We want a countertop contact grill, with a heated base and a heated hinged lid, for households of two or three.
They have small worktops, wash up by hand, and cook sandwiches, meat and dishes with sauce.

1. Volume: 100,000 a year.
2. Each cooking face at least 155 mm square, carrying 3 kg of food. The lower one needs sides at least 20 mm high.
3. The lower cooking vessel lifts straight out by hand with the lid open, for washing in a sink. Put back the wrong way round, it must be plain to see. With it out, no finger may reach a live part.
4. The lid lies level on food 20 mm thick.
5. The lid stays by itself when shut, when open for loading (95 to 110 degrees) and when laid flat as a second cooking surface. Going flat takes a deliberate action; closing again takes none. Lifting it takes less than 15 N, and the grill must not tip.
6. Up to 50 ml of fat running off the open or flat lid is caught and can be emptied. Spills must not reach the wiring.
7. Closed size at most 330 mm deep, 270 mm wide and 170 mm high, without the cord. Mass at most 3.2 kg with it.
8. 230 V, CEE 7/7 plug, at most 1,600 W. The lid's heat can be switched off separately.
9. Off, low, medium and high, set at the front by one finger with less than 10 N. High holds the lower face at 200 °C or more. Lights show power and heating.
10. If a temperature control fails, the heated face shuts off for good.
11. Indoor use at 25 °C, to IEC 60335-1 and 60335-2-9.

---

**A vessel that leaves its heat behind**

The lower vessel goes into the sink, so the first choice is where its heater lives. A heater cast into the vessel heats best, but takes its electrical connector into the water. I keep the heater in a fixed plate and set a plain pan on it. The price is a joint that heat must cross, so the pan's underside and the plate's top are both machined flat, and the pan's weight holds them together.

The pan is die-cast aluminium A380, 231 mm square at the rim and 25 mm deep, with a 2 mm floor under its facets and a PTFE coating. It rests on a 180 mm square heating plate, also cast in A380. Two side tabs bring the width to 244 mm. The frame round the pan leaves about 1.1 mm on each side, which centres it. The rim hangs 0.9 mm above the frame, so the plate carries the pan. A lug under the rear rim drops into a notch. If the pan is turned round, the lug holds that edge about 8 mm up, which nobody will miss.

**Keeping 220 °C away from the housing**

The housing holds the wiring and many small details, which suits injection moulding. PBT-GF30 V0 would cost less, but it bears about 130 °C for long, and the rim beside the frame reaches up to 138 at one corner. The shell is therefore PPS-GF40, which bears about 200. It still must not touch the hot parts. The plate stands on four 12 mm steatite spacers on a steel reflector, and the reflector stands on four 19 mm bakelite posts. A spacer passes 2.5 W/mK × 42 mm² / 12 mm = 0.009 W/K, and its stainless screw about 0.006. Aluminium of the spacer's size would pass 96 × 42 / 12 = 0.34 W/K.

The top frame sits beside the pan and carries the hinge, so it is compression-moulded bakelite, mineral-filled for 200 °C, which does not soften there. The lid shell, handle, posts, lid release and drip tray are bakelite too.

With the pan out, the well is open. An earthed skirt on the heating plate closes off the heater's ends, thermostat, fuse and wires. Its edge hangs 1 mm below the level of the reflector's dry middle, into a gutter. Spills in the well run along that gutter, drop through two outlets into tubes in the housing floor, and leave under the grill.

**A lid that floats, stops and lies flat**

When shut, the lid's ribs stand 16.8 mm above the tips of the pan's floor, so 20 mm food lifts them 3.2 mm. With a fixed hinge, food reaching from 56 to 226 mm ahead of the axis would lift the lid at its rear edge, and the ribs would stand 3.2 × 226 / 56 − 3.2 = 10 mm clear at its front. I let the 10 mm hinge pins rise 6 mm in upright slots instead. The pins are hollow, so the lid's wires run along the axis and mostly twist.

The lid weighs about 11 N, centred some 137 mm ahead of the axis and 10 mm above it. Open at 102 degrees, it pulls backward with 11 N × 38 mm = 0.42 N m. A friction hinge would need 84 N of rubbing force on a 5 mm pin radius, and that would also stop the pins floating. I use a positive stop: a nose on the lid plate lands on a sprung bolt. With the hinge fully raised they still overlap by 4.2 mm in height. Drawing the bolt 6 mm aside lets the lid go on. On the way back the nose meets an 18 degree ramp and pushes the bolt aside itself.

The handle is the flat lid's foot. Near the lid's middle, 171 mm from the axis, it would let 3 kg of food at the far edge rock the plate by the hinge's 6 mm of float. With 30 N on the far ends of the ribs, 233 mm out, the lid's own weight keeps it down if the foot stands at least (30 × 233 + 11 × 137) / 41 = 207 mm out. So the handle sits 218 mm from the axis, and its edge toward the hinge, which lands first, is at 210. Its top is 81.4 mm above the lid's flange. At 178 degrees that edge reaches 81.4 × cos 2° − 210 × sin 2° = 74 mm below the axis, which is the axis height. The remaining 2 degrees drain the plate toward the hinge.

**Where the lid's fat goes**

The ribbed plate has a border 6 mm above its field and a channel at the rear that ends on the hinge axis. Carrying the pan's trough out under that end would save a part. But the open lid stands about 138 mm behind the pan's centre, and a trough reaching the axis at 141 mm could not be lifted past it. The trough stops at 136 mm. Behind it the fat falls through a hatch into a drawer of about 62 ml, walled off from the wires.

**Setting the heat from the front**

The thermostat must sit on the hot plate, so its spindle points down. A lever on the spindle, reaching 91 mm to the front wall, would need a slot 2 × 91 × sin 40° = 117 mm wide for 80 degrees of turn, and its end would move 21 mm in and out. A slider with a cross slot and a short crank does it in 45 mm: 22.5 / sin 40° = 35 mm of crank. The slider is PPS-GF40, which bears the hot crank and insulates the plated ABS knob. The knob's stem meets both ends of the housing slot, and these are the stops.

**Making and buying**

At 100,000 a year, tools for every shape pay. Pan and plates are die cast, and the cast lips of the heater channels are staked over the tubes. Reflector, shield and crank are pressed from galvanised steel. The base shell needs slides at the front, rear and left, and the frame one for each knuckle's slot.

I buy two 700 W tubular heaters (1,400 W / 230 V = 6.1 A), the adjustable thermostat, a 200 °C limiter for the lid, two 280 °C thermal fuses, a rocker switch rated for 150 °C, a steatite terminal block, neon lamps, and a 90 °C rubber cord with its plug.

**Building it up**

Feet, lenses with their lamps, slider, terminal block, switch and cord go into the base shell, then the posts. The heating unit, built upside down with reflector and crank, is lowered on with crank and slider both at off; a funnel leads the crank's pin into the slot. Frame and lid are joined as a second unit, wired, and lowered. Four long screws from below clamp shell, posts, reflector and frame. Knob, pan and drip tray come last.

**Check against the brief**

1. Volume: the processes suit 100,000 a year, but that isn't shown yet. Cycle times and the number of cavities are to be worked out with the toolmakers; tool life is still to be proven.
2. Faces: sizes met. The pan's floor is about 190 mm square inside its fillets, the rib field 173 × 184 mm, and the sides 25 mm high. The 3 kg load is to be tested on both faces; at the far edge of the flat lid the sum above leaves only 3 mm to spare, on an estimated lid. So the lid is to be weighed and balanced first, and if it falls short, the handle's foot must move outward. I estimate 74 MPa in the reflector for a 100 N push, against a yield strength of about 220.
3. Lift-out: met, with about 2.5 mm between trough and open lid. Finger access is to be tested.
4. Level lid: met up to 22.8 mm, for food that spreads under the lid's middle; one small piece near an edge tilts it. Food thinner than 16.8 mm does not touch the ribs, which is the price of the deep pan.
5. Lid: resting places met, at 0, 102 and 178 degrees; closing past the bolt is to be tested. Lifting takes about 11 × 137 / 218 = 7 N. At 102 degrees it tips with about 0.2 N m against 2.4. It pulls hardest just before the handle lands. With the rear feet under the hinge and the pan out, its 1.5 N m would be about even with what the housing holds. So the housing's floor reaches back on both sides of the drawer, low under the flat lid, and takes the rear feet 23 mm further. The lid then pulls with 11 N × 118 mm = 1.3 N m against 1.5 N m + 12 N × 23 mm = 1.8 N m, and the grill stands. This adds no depth, as the drawer still ends 1 mm behind the floor.
6. Fat: met, 62 ml to the brim; a flat lid must be raised before the drawer comes out. Spills in the well end on the worktop. Sealing is to be tested.
7. Size: met, 300 × 244 × 155 mm. Mass is about 2.9 kg by estimate, to be weighed.
8. Supply: met, 1,400 W, with a switch for the lid. The lid heats only while the base thermostat calls, so it cannot work alone and is the weaker griddle.
9. Control: at most about 5 N estimated, and about 210 °C in the pan; both to be tested. Flatness after staking decides the second. The four settings and two lamps are met.
10. Cut-off: a fuse on each plate, to be tested. A 240 °C fuse would trip sooner, but the base fuse sees about 230 °C in normal use, which is too close for it to hold.
11. Standards: to be tested. The thin margins are the lens (about 113 °C of 120), the cord's terminals (80 of 90) and the frame's well (195 of 200). I measure these first; whichever runs over needs more distance from the hot parts or a higher-rated material. The shell's PPS-GF40 bears its rim's 138 °C, but leaves it as hot to touch, and that burns. This hazard stays open: the corner needs a guard or a wider air gap to the pan, and that is to be tested too. The slider rubs on its own plastic, so its force and wear are to be tested in this shell. The thermostat ends at 220 °C, because with 230 the well would reach about 204, over its 200. Now it reaches about 25 + 179 × 185 / 195 = 195 °C, and the pan 210. As 200 °C is the most for the one and the least for the other, both are to be measured with thermostats from each end of their tolerance. By these sums a thermostat may err by only about 6 °C upward and 10 downward, which the supplier has yet to agree to.

design.py (build123d, millimetres) builds the pieces and their assembly, and ends with product, the parts list, where each made piece names the folder of its shop programs. Part 1 of 2:

FILE: design.py
"""Square contact grill, 230 V 2 x 700 W, with a lift-out pan, a drip tray, a slider thermostat and a floating hinge with a release."""
from functools import cache
from math import asin, cos, degrees, radians, sin, tan

from build123d import *


DRAFT, CAST_DRAFT = 2, 3
CORNER = 77  # centre of all the concentric corners, in x and y
CAST_WALL, ROOT_R = 2, 0.8
PILOT = {2.2: 1.8, 2.9: 2.4, 3.5: 2.9}  # floor of the cored hole for each tapping screw

# Pan
RIM_Z, RIM_T, PAN_HALF = 74, 3.3, 115.5
MOUTH_HALF, PAN_DEPTH, PAN_SLOPE, PAN_FILLET = 106, 25, 12, 6
TAB_X, TAB_TIP, TAB_ROOT = 122, 21, 30
TROUGH_HALF, TROUGH_WALL, TROUGH_END, TROUGH_DEPTH, TROUGH_FALL = 20, 3, 136, 6.5, 1.5  # ends in front of the open lid
KEY_X, KEY_W, KEY_END, KEY_H = 62, 3, 111.5, 9  # under the rear rim, so that the pan seats one way only
FACETS, FACET, FACET_H = 12, 15, 1.2
PAN_SEAT_Z = RIM_Z - PAN_DEPTH - CAST_WALL

# Base shell
BASE_HALF, BASE_WALL, BASE_FILLET, BOTTOM_Z = 116.5, 2.2, 21, 7.5
SEAM_Z, SEAM_GAP = 60.5, 0.2
FLOOR_Z = BOTTOM_Z + BASE_WALL
SLOT_Z, SLOT_H, STROKE = 37.5, 5, 45
SCALE_Z, MARKS, MARK_DEPTH = 50.5, 4, 0.3
LENS_XS, LENS_Z, LENS_W, LENS_H = (52, 64.5), 41.5, 3, 7.5
PEDESTAL_HALF, PEDESTAL_END, PEDESTAL_R, PEDESTAL_DRAFT = 46.5, 154, 8, 3  # carries the hinge
POST_AT, POST_D, POST_SEAT, SPIGOT_D, SPIGOT_H = 90, 12, 2.5, 7, 2.4  # the spigots locate posts, reflector and frame
POST_H = 19  # phenolic posts keep the hot reflector off the shell
FOOT_D, FOOT_H = 16, 8
FEET = [(s * x, y) for s in (-1, 1) for x, y in ((68, -66), (68, 66), (27, 160))]
VENTS, VENT_PITCH, VENT_Y = 13, 8, 25
INLET_X, INLET_Z = 31, 34  # under a knuckle, beside the drip tray
ROCKER_Y, ROCKER_Z, ROCKER_PANEL = -48, 17, 32  # in the left wall
STRIP_Y, STRIP_Z, STRIP_PITCH = 113, 11.5, 10  # low over the cool floor, for the cord's sake
STRIP_PILOT, STRIP_BOSS_Z = 7.2, 3  # its blind bosses go on under the floor
GATE_Y, GATE_D = -20, 10  # the sprue is cut off at a cored pad, level with those bosses
BAY_HALF, BAY_Y, SILL_HALF, SILL_END = 22.2, 129.5, 19, 163  # for the drip tray
TOE_IN, TOE_OUT, TOE_END = 14, 37.5, 171  # the floor carries the rear feet back, so that the lid can't tip the grill

# Top frame
FRAME_Z, FRAME_WALL = 69.8, 2.2
LIP_HALF, LIP_H = BASE_HALF - BASE_WALL - 0.5, 2.5  # centres it in the shell
WELL_HALF, WELL_Z, LUG_H = 108.3, 33, 12
LEDGE_HALF, DRIP_W, DRIP_H = 93.5, 2, 2.5  # the well's floor, whose lip hangs into the reflector
RECESS_HALF, RECESS_Z, RECESS_SLOPE, RECESS_BAND = 27, 56, 20, 9
DECK_Z, DECK_T, DECK_RIBS, DECK_RIB_Z = 54.5, 2.5, (-41.7, -26.3, 26.3, 41.7), 42
EAVE, EAVE_H = 2.5, 4  # the deck laps over the pedestal and sheds spills clear of it
DECK_HALF = PEDESTAL_HALF + EAVE
HATCH_HALF, HATCH_Y = 19.5, 132.5  # the lid's channel drips through the deck

# Drip tray: a drawer of 60 ml under the hinge
DRAWER_END, DRAWER_TOP, DRAWER_WALL, DRAWER_R, DRAWER_PLAY = 172, DECK_Z - DECK_T - 0.5, 1.5, 3, 0.3

# Hinge
HINGE_Y, OPEN, LIFT = 141, 102, 6
KNUCKLE_IN, KNUCKLE_OUT, KNUCKLE_R, KNUCKLE_SLOPE = 25.5, 48.8, 11.5, 30
PIN_D, PIN_BORE, PIN_L, PIN_X, PIN_CHAMFER, COLLAR_D, COLLAR_T = 10, 7, 18, 60, 0.4, 13, 2
NOSE_IN, NOSE_OUT, NOSE_L, NOSE_BACK, NOSE_BEVEL = 50.5, 57, 24, 5, 20  # on the lid's left barrel; longer than the hinge floats
STOP_GAP, STOP_DRAFT = 6, 1  # the nose's face lies STOP_GAP off the axis
STOP_Y = HINGE_Y - STOP_GAP / cos(radians(STOP_DRAFT)) + (RIM_Z - DECK_Z) * tan(radians(STOP_DRAFT))
FLAT = 178  # the lid stands on its handle

# Lid release: a sprung bolt on the left of the deck, drawn with x outward
BOLT_TIP, BOLT_NECK, BOLT_END, BOLT_FRONT, BOLT_H, RELEASE = 52.5, 58.3, 89, 117.3, 6.5, 6
BOLT_LAND, BOLT_RAMP, RAMP_RISE = 2, 18, 50  # the ramp faces forward and upward, where the nose comes from
HORN_X, HORN_H, HORN_END, HORN_FOOT = 61, 6.5, 122, 127  # carries the ramp up to just under the flat lid's nose
BOLT_Y = (BOLT_FRONT + STOP_Y) / 2
TRIGGER_T, TRIGGER_H, WING_END = 4, 13, 84.5
PEG_X, PEG_L, PEG_W, BOLT_PLAY = 78.5, 7, 6.4, 0.3
SPRING_D, SPRING_WIRE, SPRING_L = 4.4, 0.4, 14
SPRING_X, SPRING_Z = PEG_X - PEG_L / 2, DECK_Z + SPRING_D / 2 + 0.1

# Lid, drawn shut: z = 0 is the flange's face
LID_HALF, LID_H, LID_FILLET, LID_WALL, LID_RIM_Z = 116, 32, 27, 2.4, 0.5
TAIL_HALF, TAIL_R, TAIL_SLOPE = 73.5, 13, 15
TONGUE_HALF, FORK_W, FORK_END = 24.5, 3.4, 146  # the shell goes on beside the drain channel
TONGUE_END = 130  # behind the channel it ends short and closed, so that the flat lid drips past it
PLATE_GAP, PLATE_T = 0.6, 2
BORDER_HALF, BORDER_H, BORDER_W, BORDER_SLOPE, FIELD_Z = 103, 11, 2, 9, -5
RIBS, RIB_PITCH, RIB_L, RIB_W, RIB_H = 15, 12, 184, 5.5, 2
WINDOW_Y, WINDOW_OUT, BARREL_R = 119, 49.5, 10
DRAIN_HALF, DRAIN_WALL, DRAIN_H, RAMP_Y, RAMP_L = 18, 3.5, 5.5, 98, 9
CHEEK_END, CHEEK_RUN = 125, 7.5  # the channel's walls run out before the trough's end
LID_SCREWS = [(s * x, y) for s in (-1, 1) for x, y in ((55, -107.5), (49.5, 111))]
SCREW_SINK = 2.6
HANDLE_Y, HANDLE_SPAN, HANDLE_H, GRIP_W, GRIP_H, HANDLE_PAD = -77, 110, 49.4, 24, 12, 2  # far out, so that food can't rock the flat lid

# Back of both heated plates: z = 0 is the back, z points away from the food
HOT_HALF, HOT_CORNER = 90, 50  # heating plate; centre of its corners and the reflector's
SKIRT_HALF, SKIRT_CORNER, SKIRT_T, SKIRT_H = 74, 55, 1.5, 21  # shuts the live parts off from the open well
LOOP_HALF, LOOP_R, LOOP_GAP, TUBE_D, TUBE_Z = 62, 30, 26, 6.5, 5
CHANNEL_H, CHANNEL_WALL, STAKE_H = 8.3, 2, 3.1
STANDS, STAND_H, STAND_D = [(s * 63, t * 63) for s in (-1, 1) for t in (-1, 1)], 20, 8.5
SPACER_D, SPACER_H, NECK_D, NECK_H = 8, 12, 5, 1.2  # of each stand under the heating plate, this much is steatite
BOSS_H = 6.5
FUSE_AT, FUSE_H, FUSE_OFF, FUSE_D = (-29.5, 0), 7, 8.5, 6.5  # clamped in a bed on the plate
EARTH_AT, EARTH_H = (16, 10), 9.5
DISC_PITCH, DISC_Y, STAT_PITCH, STAT_Y = 24, -46, 42, -25  # thermostats
TAPS = {3: (0.5, 6.2), 4: (0.7, 7.4)}  # pitch and depth of the blind threads

# Sheet pieces
TRAY_T, TRAY_FLANGE, TRAY_HALF, TRAY_SLOPE, TRAY_BEND = 0.61, 103, 98, 35, 3
TRAY_Z = PAN_SEAT_Z - CAST_WALL - STAND_H
GUTTER_IN, GUTTER_DEPTH = SKIRT_HALF + 0.5, 3  # round the dry middle of the reflector
OUTLET_X, OUTLET_W, OUTLET_L = 82.3, 7, 30  # the gutter drains through the floor
DISH_H, DISH_LAND, DISH_BEND, DRAIN_TUBE_H = 1.2, 0.8, 1.8, 5  # spills drop from a dished outlet into a low tube
POST_Z = WELL_Z - TRAY_T - POST_H
GROMMET_Y, GROMMET_HOLE = 40, 11
SHIELD_T, SHIELD_W, SHIELD_L, SHIELD_R, SHIELD_WINDOW = 0.46, 150, 172, 15, (70, 24)

# Slider drive
SLIDER_Y, SLIDER_Z, SLIDER_W, SLIDER_L, SLIDER_T = -70, 16, 18, 150, 2.2
GUIDE_SPAN, GUIDE_D, GUIDE_PLAY = 90, 6.2, 0.3
ARM_W, ARM_Y, ARM_END, ARM_LEAN, TANG_W, TANG_T = 20, -104, -111.5, 3, 6, 1.6
YOKE_Z, FUNNEL_Z, FUNNEL_H = 13.2, 19.6, 3.2  # the funnel leads the crank's pin into the yoke
BARB, BARB_L, BARBS_AT = 0.3, 2, (4, 6.5)  # from the tang's end
CRANK_R, CRANK_W, CRANK_T, CRANK_Z, CRANK_PIN, CRANK_PLAY = 35, 12, 1.52, 21.7, 4.2, 0.1
SPINDLE_D, SPINDLE_FLATS, FLATS_L = 6, 4.6, 1.4
KNOB_D, KNOB_H, KNOB_Y, STEM_W, STEM_H = 10, 24, -123, 9.5, 4
TANG_END = KNOB_Y - 1
SWING = degrees(asin(STROKE / 2 / CRANK_R))
NEON_D, NEON_L, NEON_Z, SOCKET_Y = 4.5, 10, -3, 6  # the lamp stands low behind its window, where the frame's hot well falls away
SOCKET_D, SOCKET_T, SOCKET_WRAP, SOCKET_LEAN, LEADS_W = 6.8, 1.2, 1.4, 22, 3.5  # its foot reaches SOCKET_WRAP past the lamp's axis
SOCKET_Z = NEON_Z - NEON_L / 2

UP = (Align.CENTER, Align.CENTER, Align.MIN)
DOWN = (Align.CENTER, Align.CENTER, Align.MAX)


def slope(angle):
    return tan(radians(angle))


def block(w, l, z0, z1, r=0, at=(0, 0), draft=DRAFT):
    """A w x l block at z0 that narrows by its draft toward z1."""
    with BuildPart() as body:
        with BuildSketch(), Locations(at):
            RectangleRounded(w, l, r) if r else Rectangle(w, l)
        extrude(amount=abs(z1 - z0), taper=draft)
        if z1 < z0:
            mirror(about=Plane.XY, mode=Mode.REPLACE)
    return Pos(0, 0, z0) * body.part


def span(x0, x1, y0, y1, z0, z1, r=0, draft=DRAFT):
    return block(x1 - x0, y1 - y0, z0, z1, r, ((x0 + x1) / 2, (y0 + y1) / 2), draft)


def square(half, z0, z1, draft=DRAFT, edge=0, corner=CORNER):
    """The grill's rounded square, with its far edge rounded."""
    body = block(2 * half, 2 * half, z0, z1, half - corner, draft=draft)
    return body.fillet(edge, body.edges().group_by(Axis.Z)[-1 if z1 > z0 else 0]) if edge else body


def peg(d, z0, z1, draft=DRAFT):
    """A boss or core pin, d across at its tip z1."""
    root = d / 2 + abs(z1 - z0) * slope(draft)
    return Solid.make_cone(root, d / 2, abs(z1 - z0), Plane((0, 0, z0), z_dir=(0, 0, z1 - z0)))


def across(points, half):
    """A side outline (y, z), drawn out to both sides in x."""
    with BuildPart() as body:
        with BuildSketch(Plane.YZ):
            Polygon(*points, align=None)
        extrude(amount=half, both=True)
    return body.part


def both_sides(shape):
    return [shape, shape.mirror(Plane.YZ)]


def front_y(z):
    return (SEAM_Z - z) * slope(DRAFT) - BASE_HALF


REAR_WALL = Location((INLET_X, PEDESTAL_END - (DECK_Z - INLET_Z) * slope(PEDESTAL_DRAFT), INLET_Z), (-90 - PEDESTAL_DRAFT, 0, 0))
PEG = Pos(-PEG_X, BOLT_Y, DECK_Z + BOLT_H + BOLT_PLAY)
ROCKER = Rot(0, 0, -90) * Location((-ROCKER_Y, front_y(ROCKER_Z), ROCKER_Z), (90 + DRAFT, 0, 0))


# ---------------------------------------------------------------- pan

def pan_bowl(wall):
    body = square(MOUTH_HALF + wall / cos(radians(PAN_SLOPE)), RIM_Z, RIM_Z - PAN_DEPTH - wall, PAN_SLOPE, PAN_FILLET + wall)
    return body.split(Plane.XY.offset(RIM_Z - 1), Keep.BOTTOM) if wall else body


def pan_trough():
    """The shut lid's channel lies in it; it falls toward the bowl."""
    body = span(-TROUGH_HALF, TROUGH_HALF, -10, TROUGH_END - MOUTH_HALF - TROUGH_WALL, 1, -TROUGH_DEPTH, 2, 5)
    return Location((0, MOUTH_HALF, RIM_Z), (TROUGH_FALL, 0, 0)) * body


def make_pan():
    under, trough = RIM_Z - RIM_T, TROUGH_HALF + TROUGH_WALL
    with BuildPart() as pan:
        with BuildSketch(Plane.XY.offset(under)) as rim:
            RectangleRounded(2 * PAN_HALF, 2 * PAN_HALF, PAN_HALF - CORNER)
            Polygon(*[(s * x, s * y) for s in (1, -1) for x, y in ((PAN_HALF, -TAB_ROOT), (TAB_X, -TAB_TIP), (TAB_X, TAB_TIP), (PAN_HALF, TAB_ROOT))], align=None)
            fillet(rim.vertices().filter_by_position(Axis.Y, -TAB_ROOT - 1, TAB_ROOT + 1), 8)
            with Locations((0, TROUGH_END)):
                RectangleRounded(2 * trough, 40, 4, align=(Align.CENTER, Align.MAX))
        extrude(amount=RIM_T, taper=5)
        fillet(pan.edges().group_by(Axis.Z)[-1], 1)
        add(pan_bowl(CAST_WALL))
        fillet(pan.faces().filter_by(Plane.XY).sort_by(Axis.Z)[1].inner_wires()[0].edges(), ROOT_R)
        add(span(-trough, trough, MOUTH_HALF - 6, TROUGH_END, under, RIM_Z - TROUGH_DEPTH - CAST_WALL, 4, CAST_DRAFT))
        add(span(KEY_X - KEY_W / 2, KEY_X + KEY_W / 2, MOUTH_HALF - 6, KEY_END, under, under - KEY_H, draft=CAST_DRAFT))
        add(pan_bowl(0), mode=Mode.SUBTRACT)
        fillet(pan.faces().filter_by(Plane.XY).sort_by(Axis.Z)[-1].inner_wires()[0].edges(), 1.5)
        add(pan_trough(), mode=Mode.SUBTRACT)
        with Locations((0, 0, RIM_Z - PAN_DEPTH)), GridLocations(FACET, FACET, FACETS, FACETS), Locations(Rot(90, 0, 0)):
            Wedge(FACET, FACET_H, FACET, *[FACET / 2] * 4, align=(Align.CENTER, Align.MIN, Align.CENTER))  # diamond floor
    return pan.part


# ---------------------------------------------------------------- base

def recess(band):
    """The finger recesses on both sides, widened by the frame's band."""
    z, top = RECESS_Z - band, RIM_Z
    half = RECESS_HALF + band * slope(45 - RECESS_SLOPE / 2)
    wide = half + (top - z) * slope(RECESS_SLOPE)
    body = across([(-half, z), (half, z), (wide, top), (-wide, top)], 2 * BASE_HALF)
    return body.fillet(3 + 0.6 * band, body.edges().filter_by(Axis.X).group_by(Axis.Z)[0])


def rear_step(z, gap=0):
    """Where the seam steps down to the pedestal, and on its left to the release."""
    out = gap + (RIM_Z - DECK_Z) * slope(PEDESTAL_DRAFT) + 1
    return span(-WING_END - out, DECK_HALF + out, CORNER, 2 * PEDESTAL_END, RIM_Z, z, draft=PEDESTAL_DRAFT)


def pedestal(wall):
    body = span(wall - PEDESTAL_HALF, PEDESTAL_HALF - wall, CORNER - 20, PEDESTAL_END - wall, DECK_Z, BOTTOM_Z + wall, PEDESTAL_R - wall, PEDESTAL_DRAFT)
    return body.fillet(5 - wall, body.edges().group_by(Axis.Z)[0])


def rocker_panel(wall):
    """Here the left wall runs straight down to the floor."""
    half = ROCKER_PANEL / 2 - wall + (SEAM_Z - ROCKER_Z) * slope(DRAFT)
    body = span(wall - BASE_HALF, -CORNER, ROCKER_Y - half, ROCKER_Y + half, SEAM_Z, BOTTOM_Z + wall)
    return body if wall else body.fillet(1.5, body.edges().group_by(Axis.Z)[0])


@cache
def base_body(wall):
    return square(BASE_HALF - wall, SEAM_Z, BOTTOM_Z + wall, edge=BASE_FILLET - wall) + [pedestal(wall), rocker_panel(wall)]


def shell_cutouts():
    above = block(4 * BASE_HALF, 4 * BASE_HALF, SEAM_Z - SEAM_GAP, 2 * RIM_Z, draft=0)
    return [above, recess(RECESS_BAND + SEAM_GAP), rear_step(DECK_Z - DECK_T - SEAM_GAP, SEAM_GAP)]


def post_tunnels():
    with BuildPart() as tunnels:
        with GridLocations(2 * POST_AT, 2 * POST_AT, 2, 2):
            add(peg(7.2, BOTTOM_Z - 1, POST_Z - POST_SEAT, 1))
            add(peg(4.4, POST_Z - POST_SEAT, POST_Z + SPIGOT_H, 1))
    return tunnels.part


def drains(wall):
    """The tubes under the reflector's outlets, or their bores."""
    w, l, top = OUTLET_W + 3 + 2 * wall, OUTLET_L + 3 + 2 * wall, FLOOR_Z + DRAIN_TUBE_H
    return both_sides(block(w, l, *((FLOOR_Z, top) if wall else (top, BOTTOM_Z)), w / 2 - 0.5, (OUTLET_X, 0), 1))


def tray_bay(wall):
    """The walls that shut the drip tray's bay off from the wires, or the bay itself, open to the rear."""
    half, top = BAY_HALF + wall, DECK_Z - DECK_T - SEAM_GAP
    return span(-half, half, BAY_Y - wall, 2 * PEDESTAL_END, *((FLOOR_Z, top) if wall else (top, FLOOR_Z)), 1.5 + wall, 0.6)


def floor_cores():
    """The pilots for the terminal strip, and the hollow of the sprue's pad."""
    pilot = Pos(STRIP_PITCH / 2, STRIP_Y) * peg(PILOT[2.2], STRIP_Z, STRIP_Z - STRIP_PILOT, 0.5)
    return [*both_sides(pilot), Pos(0, GATE_Y) * peg(GATE_D - 2 * BASE_WALL, FLOOR_Z, STRIP_BOSS_Z + BASE_WALL)]

def make_base_shell():
    guide_z = SLIDER_Z + SLIDER_T + GUIDE_PLAY
    with BuildPart() as shell:
        add(base_body(0))
        add([base_body(BASE_WALL), *shell_cutouts()], mode=Mode.SUBTRACT)
        with GridLocations(2 * POST_AT, 2 * POST_AT, 2, 2):  # the posts' seats
            add([peg(POST_D + 0.8, FLOOR_Z, POST_Z, 1), peg(SPIGOT_D, POST_Z, POST_Z + SPIGOT_H, 6)])
        add(drains(1.6))
        add([tray_bay(BASE_WALL) & pedestal(1), span(-SILL_HALF, SILL_HALF, HINGE_Y, SILL_END, FLOOR_Z, BOTTOM_Z, 4)])  # bay and sill
        add(both_sides(span(TOE_IN, TOE_OUT, HINGE_Y, TOE_END, FLOOR_Z, BOTTOM_Z, 4)))  # toes for the rear feet
        with Locations(ROCKER), Locations((0, 10.3, -1)):  # a hood that keeps spills off the switch
            Box(26, 1.6, 4, align=UP)
        add([post_tunnels(), *drains(0), tray_bay(0)], mode=Mode.SUBTRACT)
        with Locations((0, SLIDER_Y)), GridLocations(GUIDE_SPAN, 0, 2, 1):  # the slider's guide posts
            add(peg(GUIDE_D - 0.1, FLOOR_Z, guide_z, 1))
            add(block(1.7, SLIDER_W, FLOOR_Z, SLIDER_Z, draft=1))
            add(peg(PILOT[2.9], guide_z, FLOOR_Z - 0.5, 0.5), mode=Mode.SUBTRACT)
        rail, fence = ARM_Y - SLIDER_T - 0.5, (SLIDER_L + STROKE) / 2 + 2.5
        add(span(-30, 30, rail - 2.2, rail, FLOOR_Z, WELL_Z - 1, draft=0.7) & base_body(1))  # takes a pull on the knob, as the frame takes a push
        add(span(fence, fence + 2, SLIDER_Y - 11, SLIDER_Y + 13, FLOOR_Z, WELL_Z - 7, draft=0.7) & base_body(1))  # keeps the lamps' wires off the slider
        with Locations((0, STRIP_Y)), GridLocations(STRIP_PITCH, 0, 2, 1):  # for the terminal strip
            add([peg(5, FLOOR_Z, STRIP_Z, 1), peg(5, BOTTOM_Z, STRIP_BOSS_Z, 1)])
        add(Pos(0, GATE_Y) * peg(GATE_D, BOTTOM_Z, STRIP_BOSS_Z))
        add(floor_cores(), mode=Mode.SUBTRACT)
        with Locations(*[(x, y, FOOT_H) for x, y in FEET]):
            Cylinder(FOOT_D / 2 + 0.3, 2, align=DOWN, mode=Mode.SUBTRACT)
        with BuildSketch(Plane.XY.offset(BOTTOM_Z)), Locations((0, VENT_Y)), GridLocations(VENT_PITCH, 40, VENTS, 2):
            SlotOverall(30, 3, rotation=90)
        extrude(amount=BASE_WALL, mode=Mode.SUBTRACT)
        with BuildSketch(Plane.XZ.offset(BASE_HALF)):
            with Locations((0, SLOT_Z)):
                RectangleRounded(STROKE + STEM_W, SLOT_H, 1)
            with Locations(*[(x, LENS_Z) for x in LENS_XS]):
                SlotOverall(LENS_H, LENS_W, rotation=90)
        extrude(amount=-2 * BASE_WALL, mode=Mode.SUBTRACT)
        step = STROKE / (MARKS - 1)
        with BuildSketch(Plane.XZ.offset(-front_y(SCALE_Z) - MARK_DEPTH)), Locations((0, SCALE_Z)):  # off, low, medium, high
            with GridLocations(step, 0, MARKS, 1):
                Rectangle(1, 4)
            with GridLocations(step, 0, MARKS - 1, 1), GridLocations(1.6, 0, 5, 1):
                Circle(0.4)
        extrude(amount=1, mode=Mode.SUBTRACT)
        with BuildSketch(Plane.XZ.offset(-PEDESTAL_END)), Locations((INLET_X, INLET_Z)):
            Circle(6)  # strain relief bushing, 12 x 10.8
            Rectangle(12, 10.8, mode=Mode.INTERSECT)
        extrude(amount=5, mode=Mode.SUBTRACT)
        with BuildSketch(Plane.YZ.offset(-BASE_HALF)), Locations((ROCKER_Y, ROCKER_Z)):
            Rectangle(19.4, 13.1)  # rocker switch, 19.2 x 13
        extrude(amount=5, mode=Mode.SUBTRACT)
    return shell.part


def post_bore():
    """Its mouth sits on the shell's spigot, and its taper leads the screw."""
    return peg(4.4, 0, POST_H + SPIGOT_H, 4.5)


def make_post():
    with BuildPart() as post:
        add([peg(POST_D, 0, POST_H, 1), peg(SPIGOT_D, POST_H, POST_H + SPIGOT_H, 6)])
        add(post_bore(), mode=Mode.SUBTRACT)
    return post.part

def drawer(wall):
    half = BAY_HALF - DRAWER_PLAY - wall
    body = span(-half, half, BAY_Y + wall, DRAWER_END - wall, DRAWER_TOP, FLOOR_Z + wall, DRAWER_R - wall, 1)
    return body.fillet(DRAWER_R - 0.8 - wall, body.edges().group_by(Axis.Z)[0])


def make_drip_tray():
    """Takes what runs off the open or flat lid. Its end stands out behind the pedestal."""
    with BuildPart() as tray:
        add(drawer(0))
        add(drawer(DRAWER_WALL), mode=Mode.SUBTRACT)
    return tray.part


def knuckle(wall, cheek=0):
    """The right knuckle, or the room in it for the wires."""
    r, z, foot = KNUCKLE_R - wall, RIM_Z + LIFT, DECK_Z - (DECK_T + 1 if wall else 0)
    lean, back = radians(KNUCKLE_SLOPE), radians(1)
    front, rear = (HINGE_Y - r * cos(lean), z + r * sin(lean)), (HINGE_Y + r * cos(back), z + r * sin(back))
    with BuildPart() as body:
        with BuildSketch(Plane.YZ):
            with BuildLine():
                ThreePointArc(front, (HINGE_Y, z + r), rear)
                Polyline(rear, (rear[0] + (rear[1] - foot) * tan(back), foot), (front[0] - (front[1] - foot) * tan(lean), foot), front)
            make_face()
        extrude(amount=DECK_HALF)
        add(span(KNUCKLE_IN + wall, KNUCKLE_OUT - wall - cheek, BASE_HALF - 2, 2 * HINGE_Y, foot, z + 2 * r, draft=0.6), mode=Mode.INTERSECT)
    return body.part


def knuckle_room():
    return knuckle(2.5, 6.3)


def pin_slot():
    """The pin floats in this slot and ends at its shoulder; the wires go on through."""
    with BuildPart() as slot:
        for x, long, wide in ((PIN_X - PIN_L - 0.3, PIN_D, PIN_D + 0.3), (KNUCKLE_OUT - 12, PIN_BORE, PIN_BORE + 0.3)):
            with BuildSketch(Plane.YZ.offset(x)), Locations((HINGE_Y, RIM_Z + LIFT / 2)):
                SlotOverall(LIFT + long, wide, rotation=90)
            extrude(amount=2 * BASE_HALF)
    return slot.part


def frame_well(wall):
    return square(WELL_HALF + wall, FRAME_Z, WELL_Z, PAN_SLOPE)


def well_opening():
    return square(LEDGE_HALF, WELL_Z + FRAME_WALL, WELL_Z - DRIP_H, corner=HOT_CORNER)


def frame_notches():
    """The finger recesses, and the seats of the pan's trough and key."""
    half, key = TROUGH_HALF + TROUGH_WALL + 1.4, KEY_W / 2 + 1.8
    return [recess(0), span(-half, half, CORNER, BASE_HALF + 4, FRAME_Z, RIM_Z - TROUGH_DEPTH - 3, draft=5),
            span(KEY_X - key, KEY_X + key, CORNER, KEY_END + 1.8, FRAME_Z, RIM_Z - RIM_T - KEY_H - 0.8)]


def deck_ribs():  # tie the hinge's deck to the ring
    return [span(x - 2.1, x + 2.1, CORNER + 20, HINGE_Y + 7, FRAME_Z, DECK_RIB_Z, draft=1.5) for x in DECK_RIBS]


def deck_hatch():  # its edges lap over the drip tray's rim
    return span(-HATCH_HALF, HATCH_HALF, HATCH_Y, 2 * PEDESTAL_END, DECK_Z, DECK_Z - DECK_T, 4, 3)


def frame_groove():
    """Cores the ring out from below."""
    with BuildPart() as groove:
        add(square(LIP_HALF - 1.2, RECESS_Z - RECESS_BAND, FRAME_Z - FRAME_WALL, 1))
        add([frame_well(FRAME_WALL), recess(FRAME_WALL), *deck_ribs()], mode=Mode.SUBTRACT)
        add(span(-TROUGH_HALF - 7, TROUGH_HALF + 7, CORNER, HINGE_Y, FRAME_Z, SEAM_Z + 1), mode=Mode.SUBTRACT)
        add(span(KEY_X - 6, KEY_X + 6, CORNER, HINGE_Y, FRAME_Z, SEAM_Z - LIP_H), mode=Mode.SUBTRACT)
    return groove.part


def deck():
    under = DECK_Z - DECK_T
    with BuildPart() as body:
        add(span(-DECK_HALF, DECK_HALF, CORNER, PEDESTAL_END + EAVE, DECK_Z, under - EAVE_H, 4))
        inside = span(-PEDESTAL_HALF - 0.4, PEDESTAL_HALF + 0.4, 0, PEDESTAL_END + 0.4, under - EAVE_H, under, PEDESTAL_R + 0.4, 1)
        add([inside, square(BASE_HALF + 0.4, under - EAVE_H, under, 1)], mode=Mode.SUBTRACT)
        add(span(-BAY_HALF - 0.4, BAY_HALF + 0.4, BAY_Y, 2 * PEDESTAL_END, under - EAVE_H, under), mode=Mode.SUBTRACT)  # the drip tray passes the eave
    return body.part


def peg_pilot():
    return PEG * peg(PILOT[2.9], 0, -9.5, 0.5)


def wing():
    """The release slides on it, between the ring and a rail; the lid's nose swings through its gap."""
    under, top, rail = DECK_Z - DECK_T, DECK_Z + BOLT_H + BOLT_PLAY, STOP_Y + BOLT_PLAY
    with BuildPart() as body:
        add(span(PEDESTAL_HALF, WING_END, LIP_HALF - 1, HINGE_Y - 16, DECK_Z, under))
        add(span(BOLT_NECK, WING_END, LIP_HALF - 1, rail + 2.5, DECK_Z, under))
        add(span(BOLT_NECK, WING_END, rail, rail + 2.5, DECK_Z, DECK_Z + 3))
        add(span(PEDESTAL_HALF, WING_END, LIP_HALF, BOLT_FRONT - 0.05, DECK_Z, top, draft=STOP_DRAFT))
        with Locations((PEG_X, BOLT_Y)):
            add([block(PEG_L, PEG_W, DECK_Z, top, 1, draft=STOP_DRAFT), peg(PEG_L, under, under - 2.2)])
    return body.part.mirror(Plane.YZ) - peg_pilot()


def make_frame():
    step = BASE_HALF + (SEAM_Z - DECK_Z) * slope(DRAFT)
    with BuildPart() as well:
        add(frame_well(0))
        split(bisect_by=Plane.XY.offset(WELL_Z + FRAME_WALL))
        add(well_opening())
        with PolarLocations(0, 4):  # screw lugs
            add(Pos(POST_AT, POST_AT) * Rot(0, 0, 45) * span(-5.2, 14, -5.2, 5.2, WELL_Z, WELL_Z + LUG_H, 5), mode=Mode.SUBTRACT)
    with BuildPart() as frame:
        add(square(BASE_HALF, SEAM_Z, FRAME_Z, edge=1))
        add(square(LIP_HALF, SEAM_Z, SEAM_Z - LIP_H, 8))
        add(square(BASE_HALF, SEAM_Z, WELL_Z) & recess(RECESS_BAND))
        add([frame_well(FRAME_WALL), square(LEDGE_HALF + DRIP_W, WELL_Z, WELL_Z - DRIP_H, corner=HOT_CORNER)])
        add([square(step, DECK_Z, z) & rear_step(DECK_Z - DECK_T) for z in (SEAM_Z, DECK_Z - DECK_T)])
        add([deck(), wing()])
        add([rib.split(Plane.XY.offset(DECK_Z), Keep.BOTTOM) for rib in deck_ribs()])
        add(both_sides(knuckle(0)))
        add([frame_groove(), well.part, deck_hatch(), *frame_notches(), *both_sides(knuckle_room()), *both_sides(pin_slot())], mode=Mode.SUBTRACT)
        with GridLocations(2 * POST_AT, 2 * POST_AT, 2, 2):
            add([peg(SPIGOT_D + 1, WELL_Z, WELL_Z + SPIGOT_H - 0.3), peg(PILOT[3.5], WELL_Z, WELL_Z + LUG_H - 1.5, 0.5)], mode=Mode.SUBTRACT)
    return frame.part


def bolt_rooms():
    """The slot round the frame's peg, whose ends stop the bolt, and the spring's pocket."""
    w, pocket = PEG_W / 2 + 0.2, SPRING_D / 2 + 0.3
    return [span(SPRING_X - RELEASE, SPRING_X + PEG_L, BOLT_Y - w, BOLT_Y + w, DECK_Z, DECK_Z + BOLT_H, 0.8, STOP_DRAFT).mirror(Plane.YZ),
            span(-SPRING_X, SPRING_L - SPRING_X, BOLT_Y - pocket, BOLT_Y + pocket, DECK_Z, SPRING_Z + pocket, draft=STOP_DRAFT)]


def make_release():
    """Stops the lid however high it floats. Drawn aside by its trigger, it lets the lid lie flat; coming back, the nose pushes it aside."""
    top = DECK_Z + BOLT_H
    horn = [(BOLT_FRONT, top), (HORN_FOOT, top), (HORN_END, top + HORN_H), (BOLT_FRONT, top + HORN_H)]
    facing = Vector(1, -slope(BOLT_RAMP), 0).rotate(Axis.X, -RAMP_RISE)
    with BuildPart() as bolt:
        add(span(-BOLT_END, -BOLT_TIP, BOLT_FRONT, STOP_Y, DECK_Z, top, draft=STOP_DRAFT))
        add(across(horn, BOLT_END) & span(-HORN_X, -BOLT_TIP, BOLT_FRONT, STOP_Y, DECK_Z, top + HORN_H, draft=STOP_DRAFT))
        split(bisect_by=Plane((-BOLT_TIP, STOP_Y - BOLT_LAND, top), z_dir=facing), keep=Keep.BOTTOM)  # the ramp
        add(span(-BOLT_END, TRIGGER_T - BOLT_END, BOLT_FRONT, STOP_Y, DECK_Z, DECK_Z - TRIGGER_H, 1.5))
        add(bolt_rooms(), mode=Mode.SUBTRACT)
    return bolt.part


def make_release_spring():
    return ring(SPRING_D, SPRING_D - 2 * SPRING_WIRE, SPRING_L)


def make_hinge_pin():  # hollow for the wires
    with BuildPart() as pin:
        Cylinder(PIN_D / 2, PIN_L, align=DOWN)
        Cylinder(COLLAR_D / 2, COLLAR_T, align=DOWN)
        Hole(PIN_BORE / 2)
        ends = pin.edges().filter_by(GeomType.CIRCLE).group_by(Axis.Z)
        chamfer(ends[0] + ends[-1], PIN_CHAMFER)
    return pin.part


# ---------------------------------------------------------------- heated plates

def along_loop(section):
    """A section, drawn about the tube's centre, swept along the heater's path."""
    with BuildPart() as body:
        with BuildLine() as path:
            corners = [(LOOP_GAP, LOOP_HALF), (LOOP_HALF, LOOP_HALF), (LOOP_HALF, -LOOP_HALF)]
            FilletPolyline(*corners, *[(-x, y) for x, y in corners[::-1]], radius=LOOP_R)
        sweep(Plane.YZ.offset(LOOP_GAP) * Pos(LOOP_HALF, 0) * section, path.wire())
    return Pos(0, 0, TUBE_Z) * body.part


@cache
def make_heater():
    with BuildSketch() as section:
        Circle(TUBE_D / 2)
    return along_loop(section.sketch)


def tapped_holes(thermostat, stand_h):
    """Each blind thread on a plate's back: x, y, height of its boss, size."""
    return [*[(x, y, stand_h, 3) for x, y in STANDS], *[(x, y, BOSS_H, 3) for x, y in thermostat], (*FUSE_AT, FUSE_H, 3), (*EARTH_AT, EARTH_H, 4)]


DISC_SCREWS = [(s * DISC_PITCH / 2, DISC_Y) for s in (-1, 1)]
STAT_SCREWS = [(s * STAT_PITCH / 2, STAT_Y) for s in (-1, 1)]


def plate_back(thermostat, stand_h, staked):
    """Heater channel, fuse bed and bosses. The lips stand upright as cast, and are staked over the whole tube."""
    r, top = TUBE_D / 2, CHANNEL_H - TUBE_Z
    lip = r + top * slope(CAST_DRAFT)
    out, root = lip + CHANNEL_WALL, lip + CHANNEL_WALL + CHANNEL_H * slope(CAST_DRAFT)
    with BuildSketch() as section:
        Polygon((-root, -TUBE_Z), (root, -TUBE_Z), (out, top), (lip, top), (r, 0), (-r, 0), (-lip, top), (-out, top), align=None)
        with Locations((0, -TUBE_Z)):
            plate = Rectangle(4 * root, PLATE_T, align=(Align.CENTER, Align.MAX))
        fillet(section.vertices().group_by(Axis.Y)[1].sort_by(Axis.X)[1:3], ROOT_R)
        add(plate, mode=Mode.SUBTRACT)
        if staked:
            with Locations((0, top - 0.4)), GridLocations(2 * out - 3.7, 0, 2, 1):
                Rectangle(3.7, 2.8)
        else:
            with Locations((0, top + STAKE_H / 2)), GridLocations(lip + out, 0, 2, 1):
                Trapezoid(CHANNEL_WALL, STAKE_H, 90 - CAST_DRAFT)
        Circle(r, mode=Mode.SUBTRACT)
    with BuildPart() as back:
        add(along_loop(section.sketch))
        add(block(2 * LOOP_GAP + 10, 20, CHANNEL_H + STAKE_H, 0, at=(0, LOOP_HALF), draft=CAST_DRAFT), mode=Mode.SUBTRACT)
        with Locations(FUSE_AT):
            add(span(-FUSE_OFF - FUSE_D / 2 - 1.7, 0, -7, 7, 0, FUSE_H - FUSE_D / 2 - 0.5, 1, CAST_DRAFT))
            with Locations((-FUSE_OFF, 0, FUSE_H - FUSE_D / 2)):
                Cylinder(FUSE_D / 2, 15, rotation=(90, 0, 0), mode=Mode.SUBTRACT)
        for x, y, h, d in tapped_holes(thermostat, stand_h):
            add(Pos(x, y) * peg(2 * d + 0.2, 0, h))
    return back.part


def heat_rib(end):
    """Ties a thermostat to the heater's channel, so that it feels the hottest metal."""
    return span(-2.5, 2.5, TUBE_D / 2 + 1 - LOOP_HALF, end, 0, BOSS_H, draft=CAST_DRAFT)


def threads(thermostat, stand_h):
    with BuildPart() as holes:
        for x, y, h, d in tapped_holes(thermostat, stand_h):
            pitch, deep = TAPS[d]
            with Locations((x, y, h)):
                Cylinder(d / 2, deep, align=DOWN)
                Cylinder((d - pitch) / 2, deep + 1.6 * pitch, align=DOWN)
    return holes.part


def make_heating_plate(cast=False, staked=True):
    with BuildPart() as plate:
        add(square(SKIRT_HALF + SKIRT_T + SKIRT_H * slope(1.5), 0, SKIRT_H, 1.5, corner=SKIRT_CORNER))
        add(square(SKIRT_HALF, SKIRT_H, 0, corner=SKIRT_CORNER), mode=Mode.SUBTRACT)
        add(square(HOT_HALF, 0, -CAST_WALL, CAST_DRAFT, corner=HOT_CORNER))
        inner, outer = plate.faces().filter_by(Plane.XY).group_by(Axis.Z)[1].sort_by(lambda f: f.outer_wire().length)
        fillet(inner.edges() + outer.inner_wires()[0].edges(), ROOT_R)
        add(plate_back(STAT_SCREWS, BOSS_H, staked))
        add(heat_rib(STAT_Y - 8.5))
        with Locations(*STANDS):  # seats for the spacers, with a socket for each neck
            add(peg(STAND_D, 0, STAND_H - SPACER_H))
            add(peg(NECK_D + 0.4, STAND_H - SPACER_H, BOSS_H, 8), mode=Mode.SUBTRACT)
        if not cast:
            add(threads(STAT_SCREWS, BOSS_H), mode=Mode.SUBTRACT)
    return plate.part


def pin_bed(r, x0, x1):
    """A round-bottomed groove along the hinge's axis, open to the plate's back."""
    with BuildPart() as bed:
        with BuildSketch(Plane.YZ), Locations((HINGE_Y, 0)):
            Circle(r)
            Polygon((-r, 0), (r, 0), (r + 0.5, 10), (-r - 0.5, 10), align=None)
        extrude(amount=TAIL_HALF)
        add(span(x0, x1, CORNER, 2 * HINGE_Y, PLATE_T, -BARREL_R, draft=CAST_DRAFT), mode=Mode.INTERSECT)
    return bed.part


def plate_hollow():
    return square(BORDER_HALF - PLATE_T, PLATE_T, FIELD_Z + PLATE_T, BORDER_SLOPE, 1.5)


def barrel_rooms():
    bed, room = pin_bed(PIN_D / 2 + 0.05, KNUCKLE_OUT - 2, PIN_X), pin_bed(COLLAR_D / 2 + 0.5, PIN_X - COLLAR_T - 0.7, PIN_X + 8)
    return both_sides(bed + room)


def screw_seats():
    with BuildPart() as seats, Locations(*LID_SCREWS):
        add([peg(6.8, 0, SCREW_SINK, 5), peg(3.5, SCREW_SINK, SCREW_SINK + PLATE_T, 5)])
    return seats.part

def make_grill_plate(cast=False, staked=True):
    half, arm = LID_HALF - LID_WALL - PLATE_GAP, TAIL_HALF - LID_WALL - PLATE_GAP
    crest = BORDER_HALF - BORDER_H * slope(BORDER_SLOPE) - BORDER_W
    back = Pos(0, 0, FIELD_Z + PLATE_T)
    with BuildPart() as rib:
        with BuildSketch():
            SlotOverall(RIB_L, RIB_W, rotation=90)
        extrude(amount=RIB_H, taper=15)
        fillet(rib.edges().group_by(Axis.Z)[-1], 1)
    with BuildPart() as barrel:
        with BuildSketch(Plane.YZ), Locations((HINGE_Y, 0)):
            Circle(BARREL_R)
        extrude(amount=TAIL_HALF)
        add(span(WINDOW_OUT, arm, CORNER, 2 * HINGE_Y, 0, -2 * BARREL_R, draft=CAST_DRAFT), mode=Mode.INTERSECT)
        fillet(barrel.edges().filter_by(GeomType.ELLIPSE).group_by(Axis.X)[-1], 5)
        add(span(NOSE_OUT - 2.8, NOSE_OUT + 0.2, BORDER_HALF - 1, HINGE_Y - PIN_D / 2 - 0.5, PLATE_T, 10, draft=CAST_DRAFT))  # stiffens the arm
    with BuildPart() as nose:  # meets the release
        lean, tip = OPEN - 90 + STOP_DRAFT, HINGE_Y + NOSE_L
        face = [(HINGE_Y + y, y * slope(lean) - STOP_GAP / cos(radians(lean))) for y in (6, NOSE_L)]
        add(across([*face, (tip, PLATE_T), (HINGE_Y + 6, PLATE_T)], TAIL_HALF))
        add(span(-NOSE_OUT, -NOSE_IN, CORNER, tip, PLATE_T, -BARREL_R, draft=CAST_DRAFT), mode=Mode.INTERSECT)
        add(span(-NOSE_OUT, -NOSE_IN, HINGE_Y + 6, tip, PLATE_T, NOSE_BACK, draft=NOSE_BEVEL))  # leads on to the release's ramp
    with BuildPart() as plate:
        with BuildSketch() as flange:
            with Locations((0, HINGE_Y + BARREL_R)):
                RectangleRounded(2 * arm, 60, 4.2, align=(Align.CENTER, Align.MAX))
            RectangleRounded(2 * half, 2 * half, half - CORNER)
            with Locations((0, WINDOW_Y)):
                Rectangle(2 * WINDOW_OUT, 60, align=(Align.CENTER, Align.MIN), mode=Mode.SUBTRACT)
            Rectangle(2 * DRAIN_HALF, HINGE_Y, align=(Align.CENTER, Align.MIN))
            fillet([v for v in flange.vertices() if half - 1 < v.Y < WINDOW_Y + 1 and abs(v.X) < arm + 1], 1)
        extrude(amount=PLATE_T)
        add(square(BORDER_HALF, 0, -BORDER_H, BORDER_SLOPE))
        fillet(plate.faces().filter_by(Plane.XY).sort_by(Axis.Z)[1].inner_wires()[0].edges(), ROOT_R)
        add(square(crest, -BORDER_H, FIELD_Z, BORDER_SLOPE, 1.5), mode=Mode.SUBTRACT)
        fillet(plate.edges().group_by(Axis.Z)[0], 0.8)
        add(plate_hollow(), mode=Mode.SUBTRACT)
        sides = [(RAMP_Y, FIELD_Z), (RAMP_Y + 4, -DRAIN_H), (CHEEK_END, -DRAIN_H), (CHEEK_END + CHEEK_RUN, 0), (RAMP_Y, 0)]
        add(across(sides, DRAIN_HALF) & span(-DRAIN_HALF, DRAIN_HALF, CORNER, HINGE_Y, 0, -BORDER_H, draft=5))  # drain channel
        ramp = [(RAMP_Y, FIELD_Z), (RAMP_Y + RAMP_L, 0)]
        add(across([*ramp, *[(y - 0.6, z + PLATE_T) for y, z in ramp[::-1]]], DRAIN_HALF) & block(2 * DRAIN_HALF, 2 * HINGE_Y, FIELD_Z, PLATE_T))
        floor = DRAIN_HALF - DRAIN_WALL + BORDER_H * slope(5)
        add(across([*ramp, (2 * HINGE_Y, 0), (2 * HINGE_Y, -BORDER_H), (RAMP_Y - 1, -BORDER_H)], DRAIN_HALF) & block(2 * floor, 4 * HINGE_Y, -BORDER_H, 0, draft=5), mode=Mode.SUBTRACT)
        with Locations((0, 0, FIELD_Z)), GridLocations(RIB_PITCH, 0, RIBS, 1):
            add(rib.part, rotation=(180, 0, 0))
        add([*both_sides(barrel.part), nose.part])
        add(barrel_rooms(), mode=Mode.SUBTRACT)
        with Locations(*LID_SCREWS):
            add(peg(10, PLATE_T, SCREW_SINK + PLATE_T, CAST_DRAFT))
        add(screw_seats(), mode=Mode.SUBTRACT)
        with Locations(back):
            add(plate_back(DISC_SCREWS, STAND_H, staked))
            add([block(DISC_PITCH, 4.4, 0, BOSS_H, at=(0, DISC_Y), draft=CAST_DRAFT), heat_rib(DISC_Y + 8.5)])  # the thermostat's seat
            if not cast:
                add(threads(DISC_SCREWS, STAND_H), mode=Mode.SUBTRACT)
    return plate.part

def tray_form(t):
    """All that lies above the reflector's face, t below its upper one."""
    top, floor = WELL_Z - t, TRAY_Z - GUTTER_DEPTH - t
    with BuildPart() as form:
        add(block(3 * TRAY_FLANGE, 3 * TRAY_FLANGE, top, top + 20, draft=0))
        add(square(TRAY_HALF + t * slope(45 - TRAY_SLOPE / 2), top, floor, TRAY_SLOPE, corner=HOT_CORNER))
        add(square(GUTTER_IN - t * slope(22.5), floor, TRAY_Z - t, 45, TRAY_BEND + TRAY_T - t, SKIRT_CORNER), mode=Mode.SUBTRACT)
        fillet(form.edges().group_by(Axis.Z)[0], TRAY_BEND + t)
        fillet(form.faces().filter_by(Plane.XY).sort_by(Axis.Z)[2].inner_wires()[0].edges(), TRAY_BEND + TRAY_T - t)
        rim = 2 * (DISH_LAND + DISH_H + t * slope(22.5))
        add(both_sides(block(OUTLET_W + rim, OUTLET_L + rim, floor, floor - DISH_H, (OUTLET_W + rim) / 2 - 0.2, (OUTLET_X, 0), 45)))  # dished outlets
        gutter = form.faces().filter_by(Plane.XY).group_by(Axis.Z)[1][0]
        fillet([e for w in gutter.inner_wires().sort_by(SortBy.LENGTH)[:2] for e in w.edges()], DISH_BEND - t)
        fillet(form.edges().group_by(Axis.Z)[0], DISH_BEND - TRAY_T + t)
    return form.part


STAND_HOLES = [(x, y, 3.6) for x, y in STANDS]
TRAY_HOLES = [*STAND_HOLES, *[(s * POST_AT, t * POST_AT, SPIGOT_D + 1.4) for s in (-1, 1) for t in (-1, 1)], (0, STAT_Y, 10), (0, GROMMET_Y, GROMMET_HOLE)]


def make_reflector():
    with BuildPart() as tray:
        add(tray_form(TRAY_T))
        add(tray_form(0), mode=Mode.SUBTRACT)
        add(square(TRAY_FLANGE, 0, RIM_Z, 0), mode=Mode.INTERSECT)
        for x, y, d in TRAY_HOLES:
            with Locations((x, y)):
                Cylinder(d / 2, RIM_Z, align=UP, mode=Mode.SUBTRACT)
        with BuildSketch(), GridLocations(2 * OUTLET_X, 0, 2, 1):
            SlotOverall(OUTLET_L, OUTLET_W, rotation=90)
        extrude(amount=RIM_Z, mode=Mode.SUBTRACT)
    return tray.part


def make_shield():
    with BuildPart() as shield:
        with BuildSketch():
            RectangleRounded(SHIELD_W, SHIELD_L, SHIELD_R)
            for x, y, d in STAND_HOLES:
                with Locations((x, y)):
                    Circle(d / 2, mode=Mode.SUBTRACT)
            with Locations((0, DISC_Y)):  # for the thermostat and its receptacles
                SlotOverall(*SHIELD_WINDOW, rotation=90, mode=Mode.SUBTRACT)
        extrude(amount=SHIELD_T)
    return shield.part


# ---------------------------------------------------------------- lid

@cache
def lid_body(wall):
    r, a, start = TAIL_R - wall, radians(TAIL_SLOPE), CORNER + 10
    crest = (HINGE_Y + r * sin(a), r * cos(a))
    with BuildPart() as tail:  # the extension over the hinge
        with BuildSketch(Plane.YZ):
            with BuildLine():
                RadiusArc(crest, (HINGE_Y + r, 0), r)
                Polyline((HINGE_Y + r, 0), (start, 0), (start, crest[1] + (crest[0] - start) * tan(a)), crest)
            make_face()
        extrude(amount=TAIL_HALF + 1, both=True)
        add(block(2 * (TAIL_HALF - wall), 4 * HINGE_Y, 0, LID_H), mode=Mode.INTERSECT)
        fillet([e for e in tail.edges() if abs(e.center().X) > 1 and e.center().Y > start + 1 and e.center().Z > 1], 7 - wall)
        split(bisect_by=Plane.XY.offset(LID_RIM_Z))
    return square(LID_HALF - wall, LID_RIM_Z, LID_H - wall, edge=LID_FILLET - wall) + tail.part


def make_lid_shell():
    under, boss_z = PLATE_T + 0.2, SCREW_SINK + PLATE_T
    pocket = span(-WINDOW_OUT - 0.3, WINDOW_OUT + 0.3, WINDOW_Y, 2 * HINGE_Y, 0, LID_H, draft=1)
    with BuildPart() as room:
        add(lid_body(LID_WALL))
        add(span(-WINDOW_OUT - 4.3, WINDOW_OUT + 4.3, WINDOW_Y - 2.5, 2 * HINGE_Y, LID_H, under, draft=1) - pocket, mode=Mode.SUBTRACT)  # wall round the knuckles
        add(both_sides(span(TONGUE_HALF - FORK_W, TONGUE_HALF, WINDOW_Y - 1, 2 * HINGE_Y, LID_H, under, draft=1)), mode=Mode.SUBTRACT)  # the tongue's cheeks
        cored = span(1 - DRAIN_HALF, DRAIN_HALF - 1, WINDOW_Y, TONGUE_END - 3, 0, LID_H, draft=1)  # the channel's back covers it
        add(span(-TONGUE_HALF, TONGUE_HALF, WINDOW_Y - 1, TONGUE_END, LID_H, under, draft=1) - cored, mode=Mode.SUBTRACT)  # closes the tongue
        add(both_sides(span(PIN_X + 0.1, PIN_X + 3, HINGE_Y - 7, HINGE_Y + 14, TAIL_R + 4, PIN_BORE / 2 + 1, draft=1)), mode=Mode.SUBTRACT)  # keeps the pin in
        add(both_sides(span(WINDOW_OUT + 3, NOSE_OUT, HINGE_Y - 3.5, HINGE_Y + 14, TAIL_R + 4, under, draft=1)), mode=Mode.SUBTRACT)  # caps the pin's whole bed
        for x, y in LID_SCREWS:
            add(block(8, 12, LID_H, boss_z, 3.9, (x, y + (2 if y > 0 else -2)), 1), mode=Mode.SUBTRACT)
        with Locations((0, HANDLE_Y)), GridLocations(HANDLE_SPAN, 0, 2, 1):  # pads and ribs under the handle
            add(block(26, 44, LID_H - 1, LID_H - LID_WALL - HANDLE_PAD, 10, draft=30), mode=Mode.SUBTRACT)
            with GridLocations(14, 0, 2, 1):
                add(block(2.4, 100, LID_H - 1, LID_H - LID_WALL - 6), mode=Mode.SUBTRACT)
    with BuildPart() as notch:
        add(pocket)
        add(span(-TAIL_HALF, TAIL_HALF, CORNER, HINGE_Y - KNUCKLE_R - 2, LID_H, 0, draft=1), mode=Mode.SUBTRACT)
        add(span(-TONGUE_HALF, TONGUE_HALF, CORNER, TONGUE_END, LID_H, 0, draft=1), mode=Mode.SUBTRACT)
        add(both_sides(span(TONGUE_HALF - FORK_W, TONGUE_HALF, CORNER, FORK_END, LID_H, 0, draft=1)), mode=Mode.SUBTRACT)
    with BuildPart() as shell:
        add(lid_body(0))
        add([room.part, notch.part], mode=Mode.SUBTRACT)
        add(span(-NOSE_OUT - 0.6, -TONGUE_HALF - 1, HINGE_Y + 3, 2 * HINGE_Y, 0, NOSE_BACK + 0.3), mode=Mode.SUBTRACT)  # for the nose
        with Locations(Location((0, HINGE_Y, 0), (0, 90, 0))):
            Cylinder(PIN_D / 2 + 0.1, 2 * NOSE_OUT + 1, mode=Mode.SUBTRACT)
        with Locations(*LID_SCREWS):
            add(peg(PILOT[2.9], boss_z, boss_z + 8.5, 0.5), mode=Mode.SUBTRACT)
        with Locations((0, HANDLE_Y, LID_H)), GridLocations(HANDLE_SPAN, 0, 2, 1):
            Cylinder(2, LID_WALL + HANDLE_PAD, align=DOWN, mode=Mode.SUBTRACT)
    return shell.part


def make_handle():  # its flat top is the lid's foot when that lies open
    under = HANDLE_H - GRIP_H
    with BuildPart() as handle:
        add(block(HANDLE_SPAN + 16, GRIP_W, under, HANDLE_H, 7))
        fillet(handle.edges().group_by(Axis.Z)[-1], 4)
        add(block(HANDLE_SPAN - 18, GRIP_W - 9, under, HANDLE_H - 4, 4), mode=Mode.SUBTRACT)
        with GridLocations(HANDLE_SPAN, 0, 2, 1):
            add(block(12, GRIP_W - 3, under, 0, 5, draft=1.5))
            add(peg(PILOT[3.5], 0, 12, 0.5), mode=Mode.SUBTRACT)
    return handle.part


# ---------------------------------------------------------------- slider and lamps

def arm_y(z):
    """The back of the slider's arm."""
    return ARM_Y - (z - WELL_Z) * slope(ARM_LEAN)


def yoke(wall, z0, z1, draft):
    """The slot in which the crank's pin runs, widened by a wall."""
    r = CRANK_PIN / 2 + 0.15 + wall
    return span(-r, r, STAT_Y - CRANK_R - 1 - r, STAT_Y - CRANK_R * cos(radians(SWING)) + 1 + r, z0, z1, r - 0.3, draft)


def make_slider():
    """Moulded, so that it insulates the plated knob from the thermostat, in a plastic that bears the hot crank."""
    top, low, high = SLIDER_Z + SLIDER_T, SLOT_Z - TANG_T / 2, SLOT_Z + TANG_T / 2
    side = [(SLIDER_Y, SLIDER_Z), (SLIDER_Y, top), (arm_y(top), top), (arm_y(high), high), (ARM_END, high), (ARM_END, low),
            (arm_y(low) - SLIDER_T, low), (arm_y(SLIDER_Z) - SLIDER_T, SLIDER_Z)]
    with BuildPart() as slider:
        add(across(side, ARM_W / 2) & block(ARM_W, 2 * BASE_HALF, SLIDER_Z, high, draft=1))
        with BuildSketch(Plane.XY.offset(SLIDER_Z)), Locations((0, SLIDER_Y)):
            RectangleRounded(SLIDER_L, SLIDER_W, 3)
            with GridLocations(GUIDE_SPAN, 0, 2, 1):
                SlotOverall(STROKE + GUIDE_D + 2, GUIDE_D + 0.2, mode=Mode.SUBTRACT)
        extrude(amount=SLIDER_T)
        with BuildSketch(Plane.XY.offset(low)) as tang:
            with Locations((0, ARM_END)):
                Rectangle(TANG_W, ARM_END - TANG_END, align=(Align.CENTER, Align.MAX))
            fillet(tang.vertices().group_by(Axis.Y)[0], 1)
            for at in BARBS_AT:
                Polygon((TANG_W / 2, TANG_END + at - BARB_L), (TANG_W / 2 + BARB, TANG_END + at), (TANG_W / 2, TANG_END + at), align=None)
            mirror(about=Plane.YZ)
        extrude(amount=TANG_T)
        add([yoke(FUNNEL_H + 1, SLIDER_Z, FUNNEL_Z, 1), yoke(1.8, SLIDER_Z, YOKE_Z, 1)])
        add([yoke(0, YOKE_Z, FUNNEL_Z, 0), yoke(FUNNEL_H, FUNNEL_Z, FUNNEL_Z - FUNNEL_H, 45)], mode=Mode.SUBTRACT)
    return slider.part


def double_d(play):
    with BuildSketch() as hole:
        Circle((SPINDLE_D + play) / 2)
        Rectangle(SPINDLE_FLATS + play, 2 * SPINDLE_D, mode=Mode.INTERSECT)
    return hole.sketch
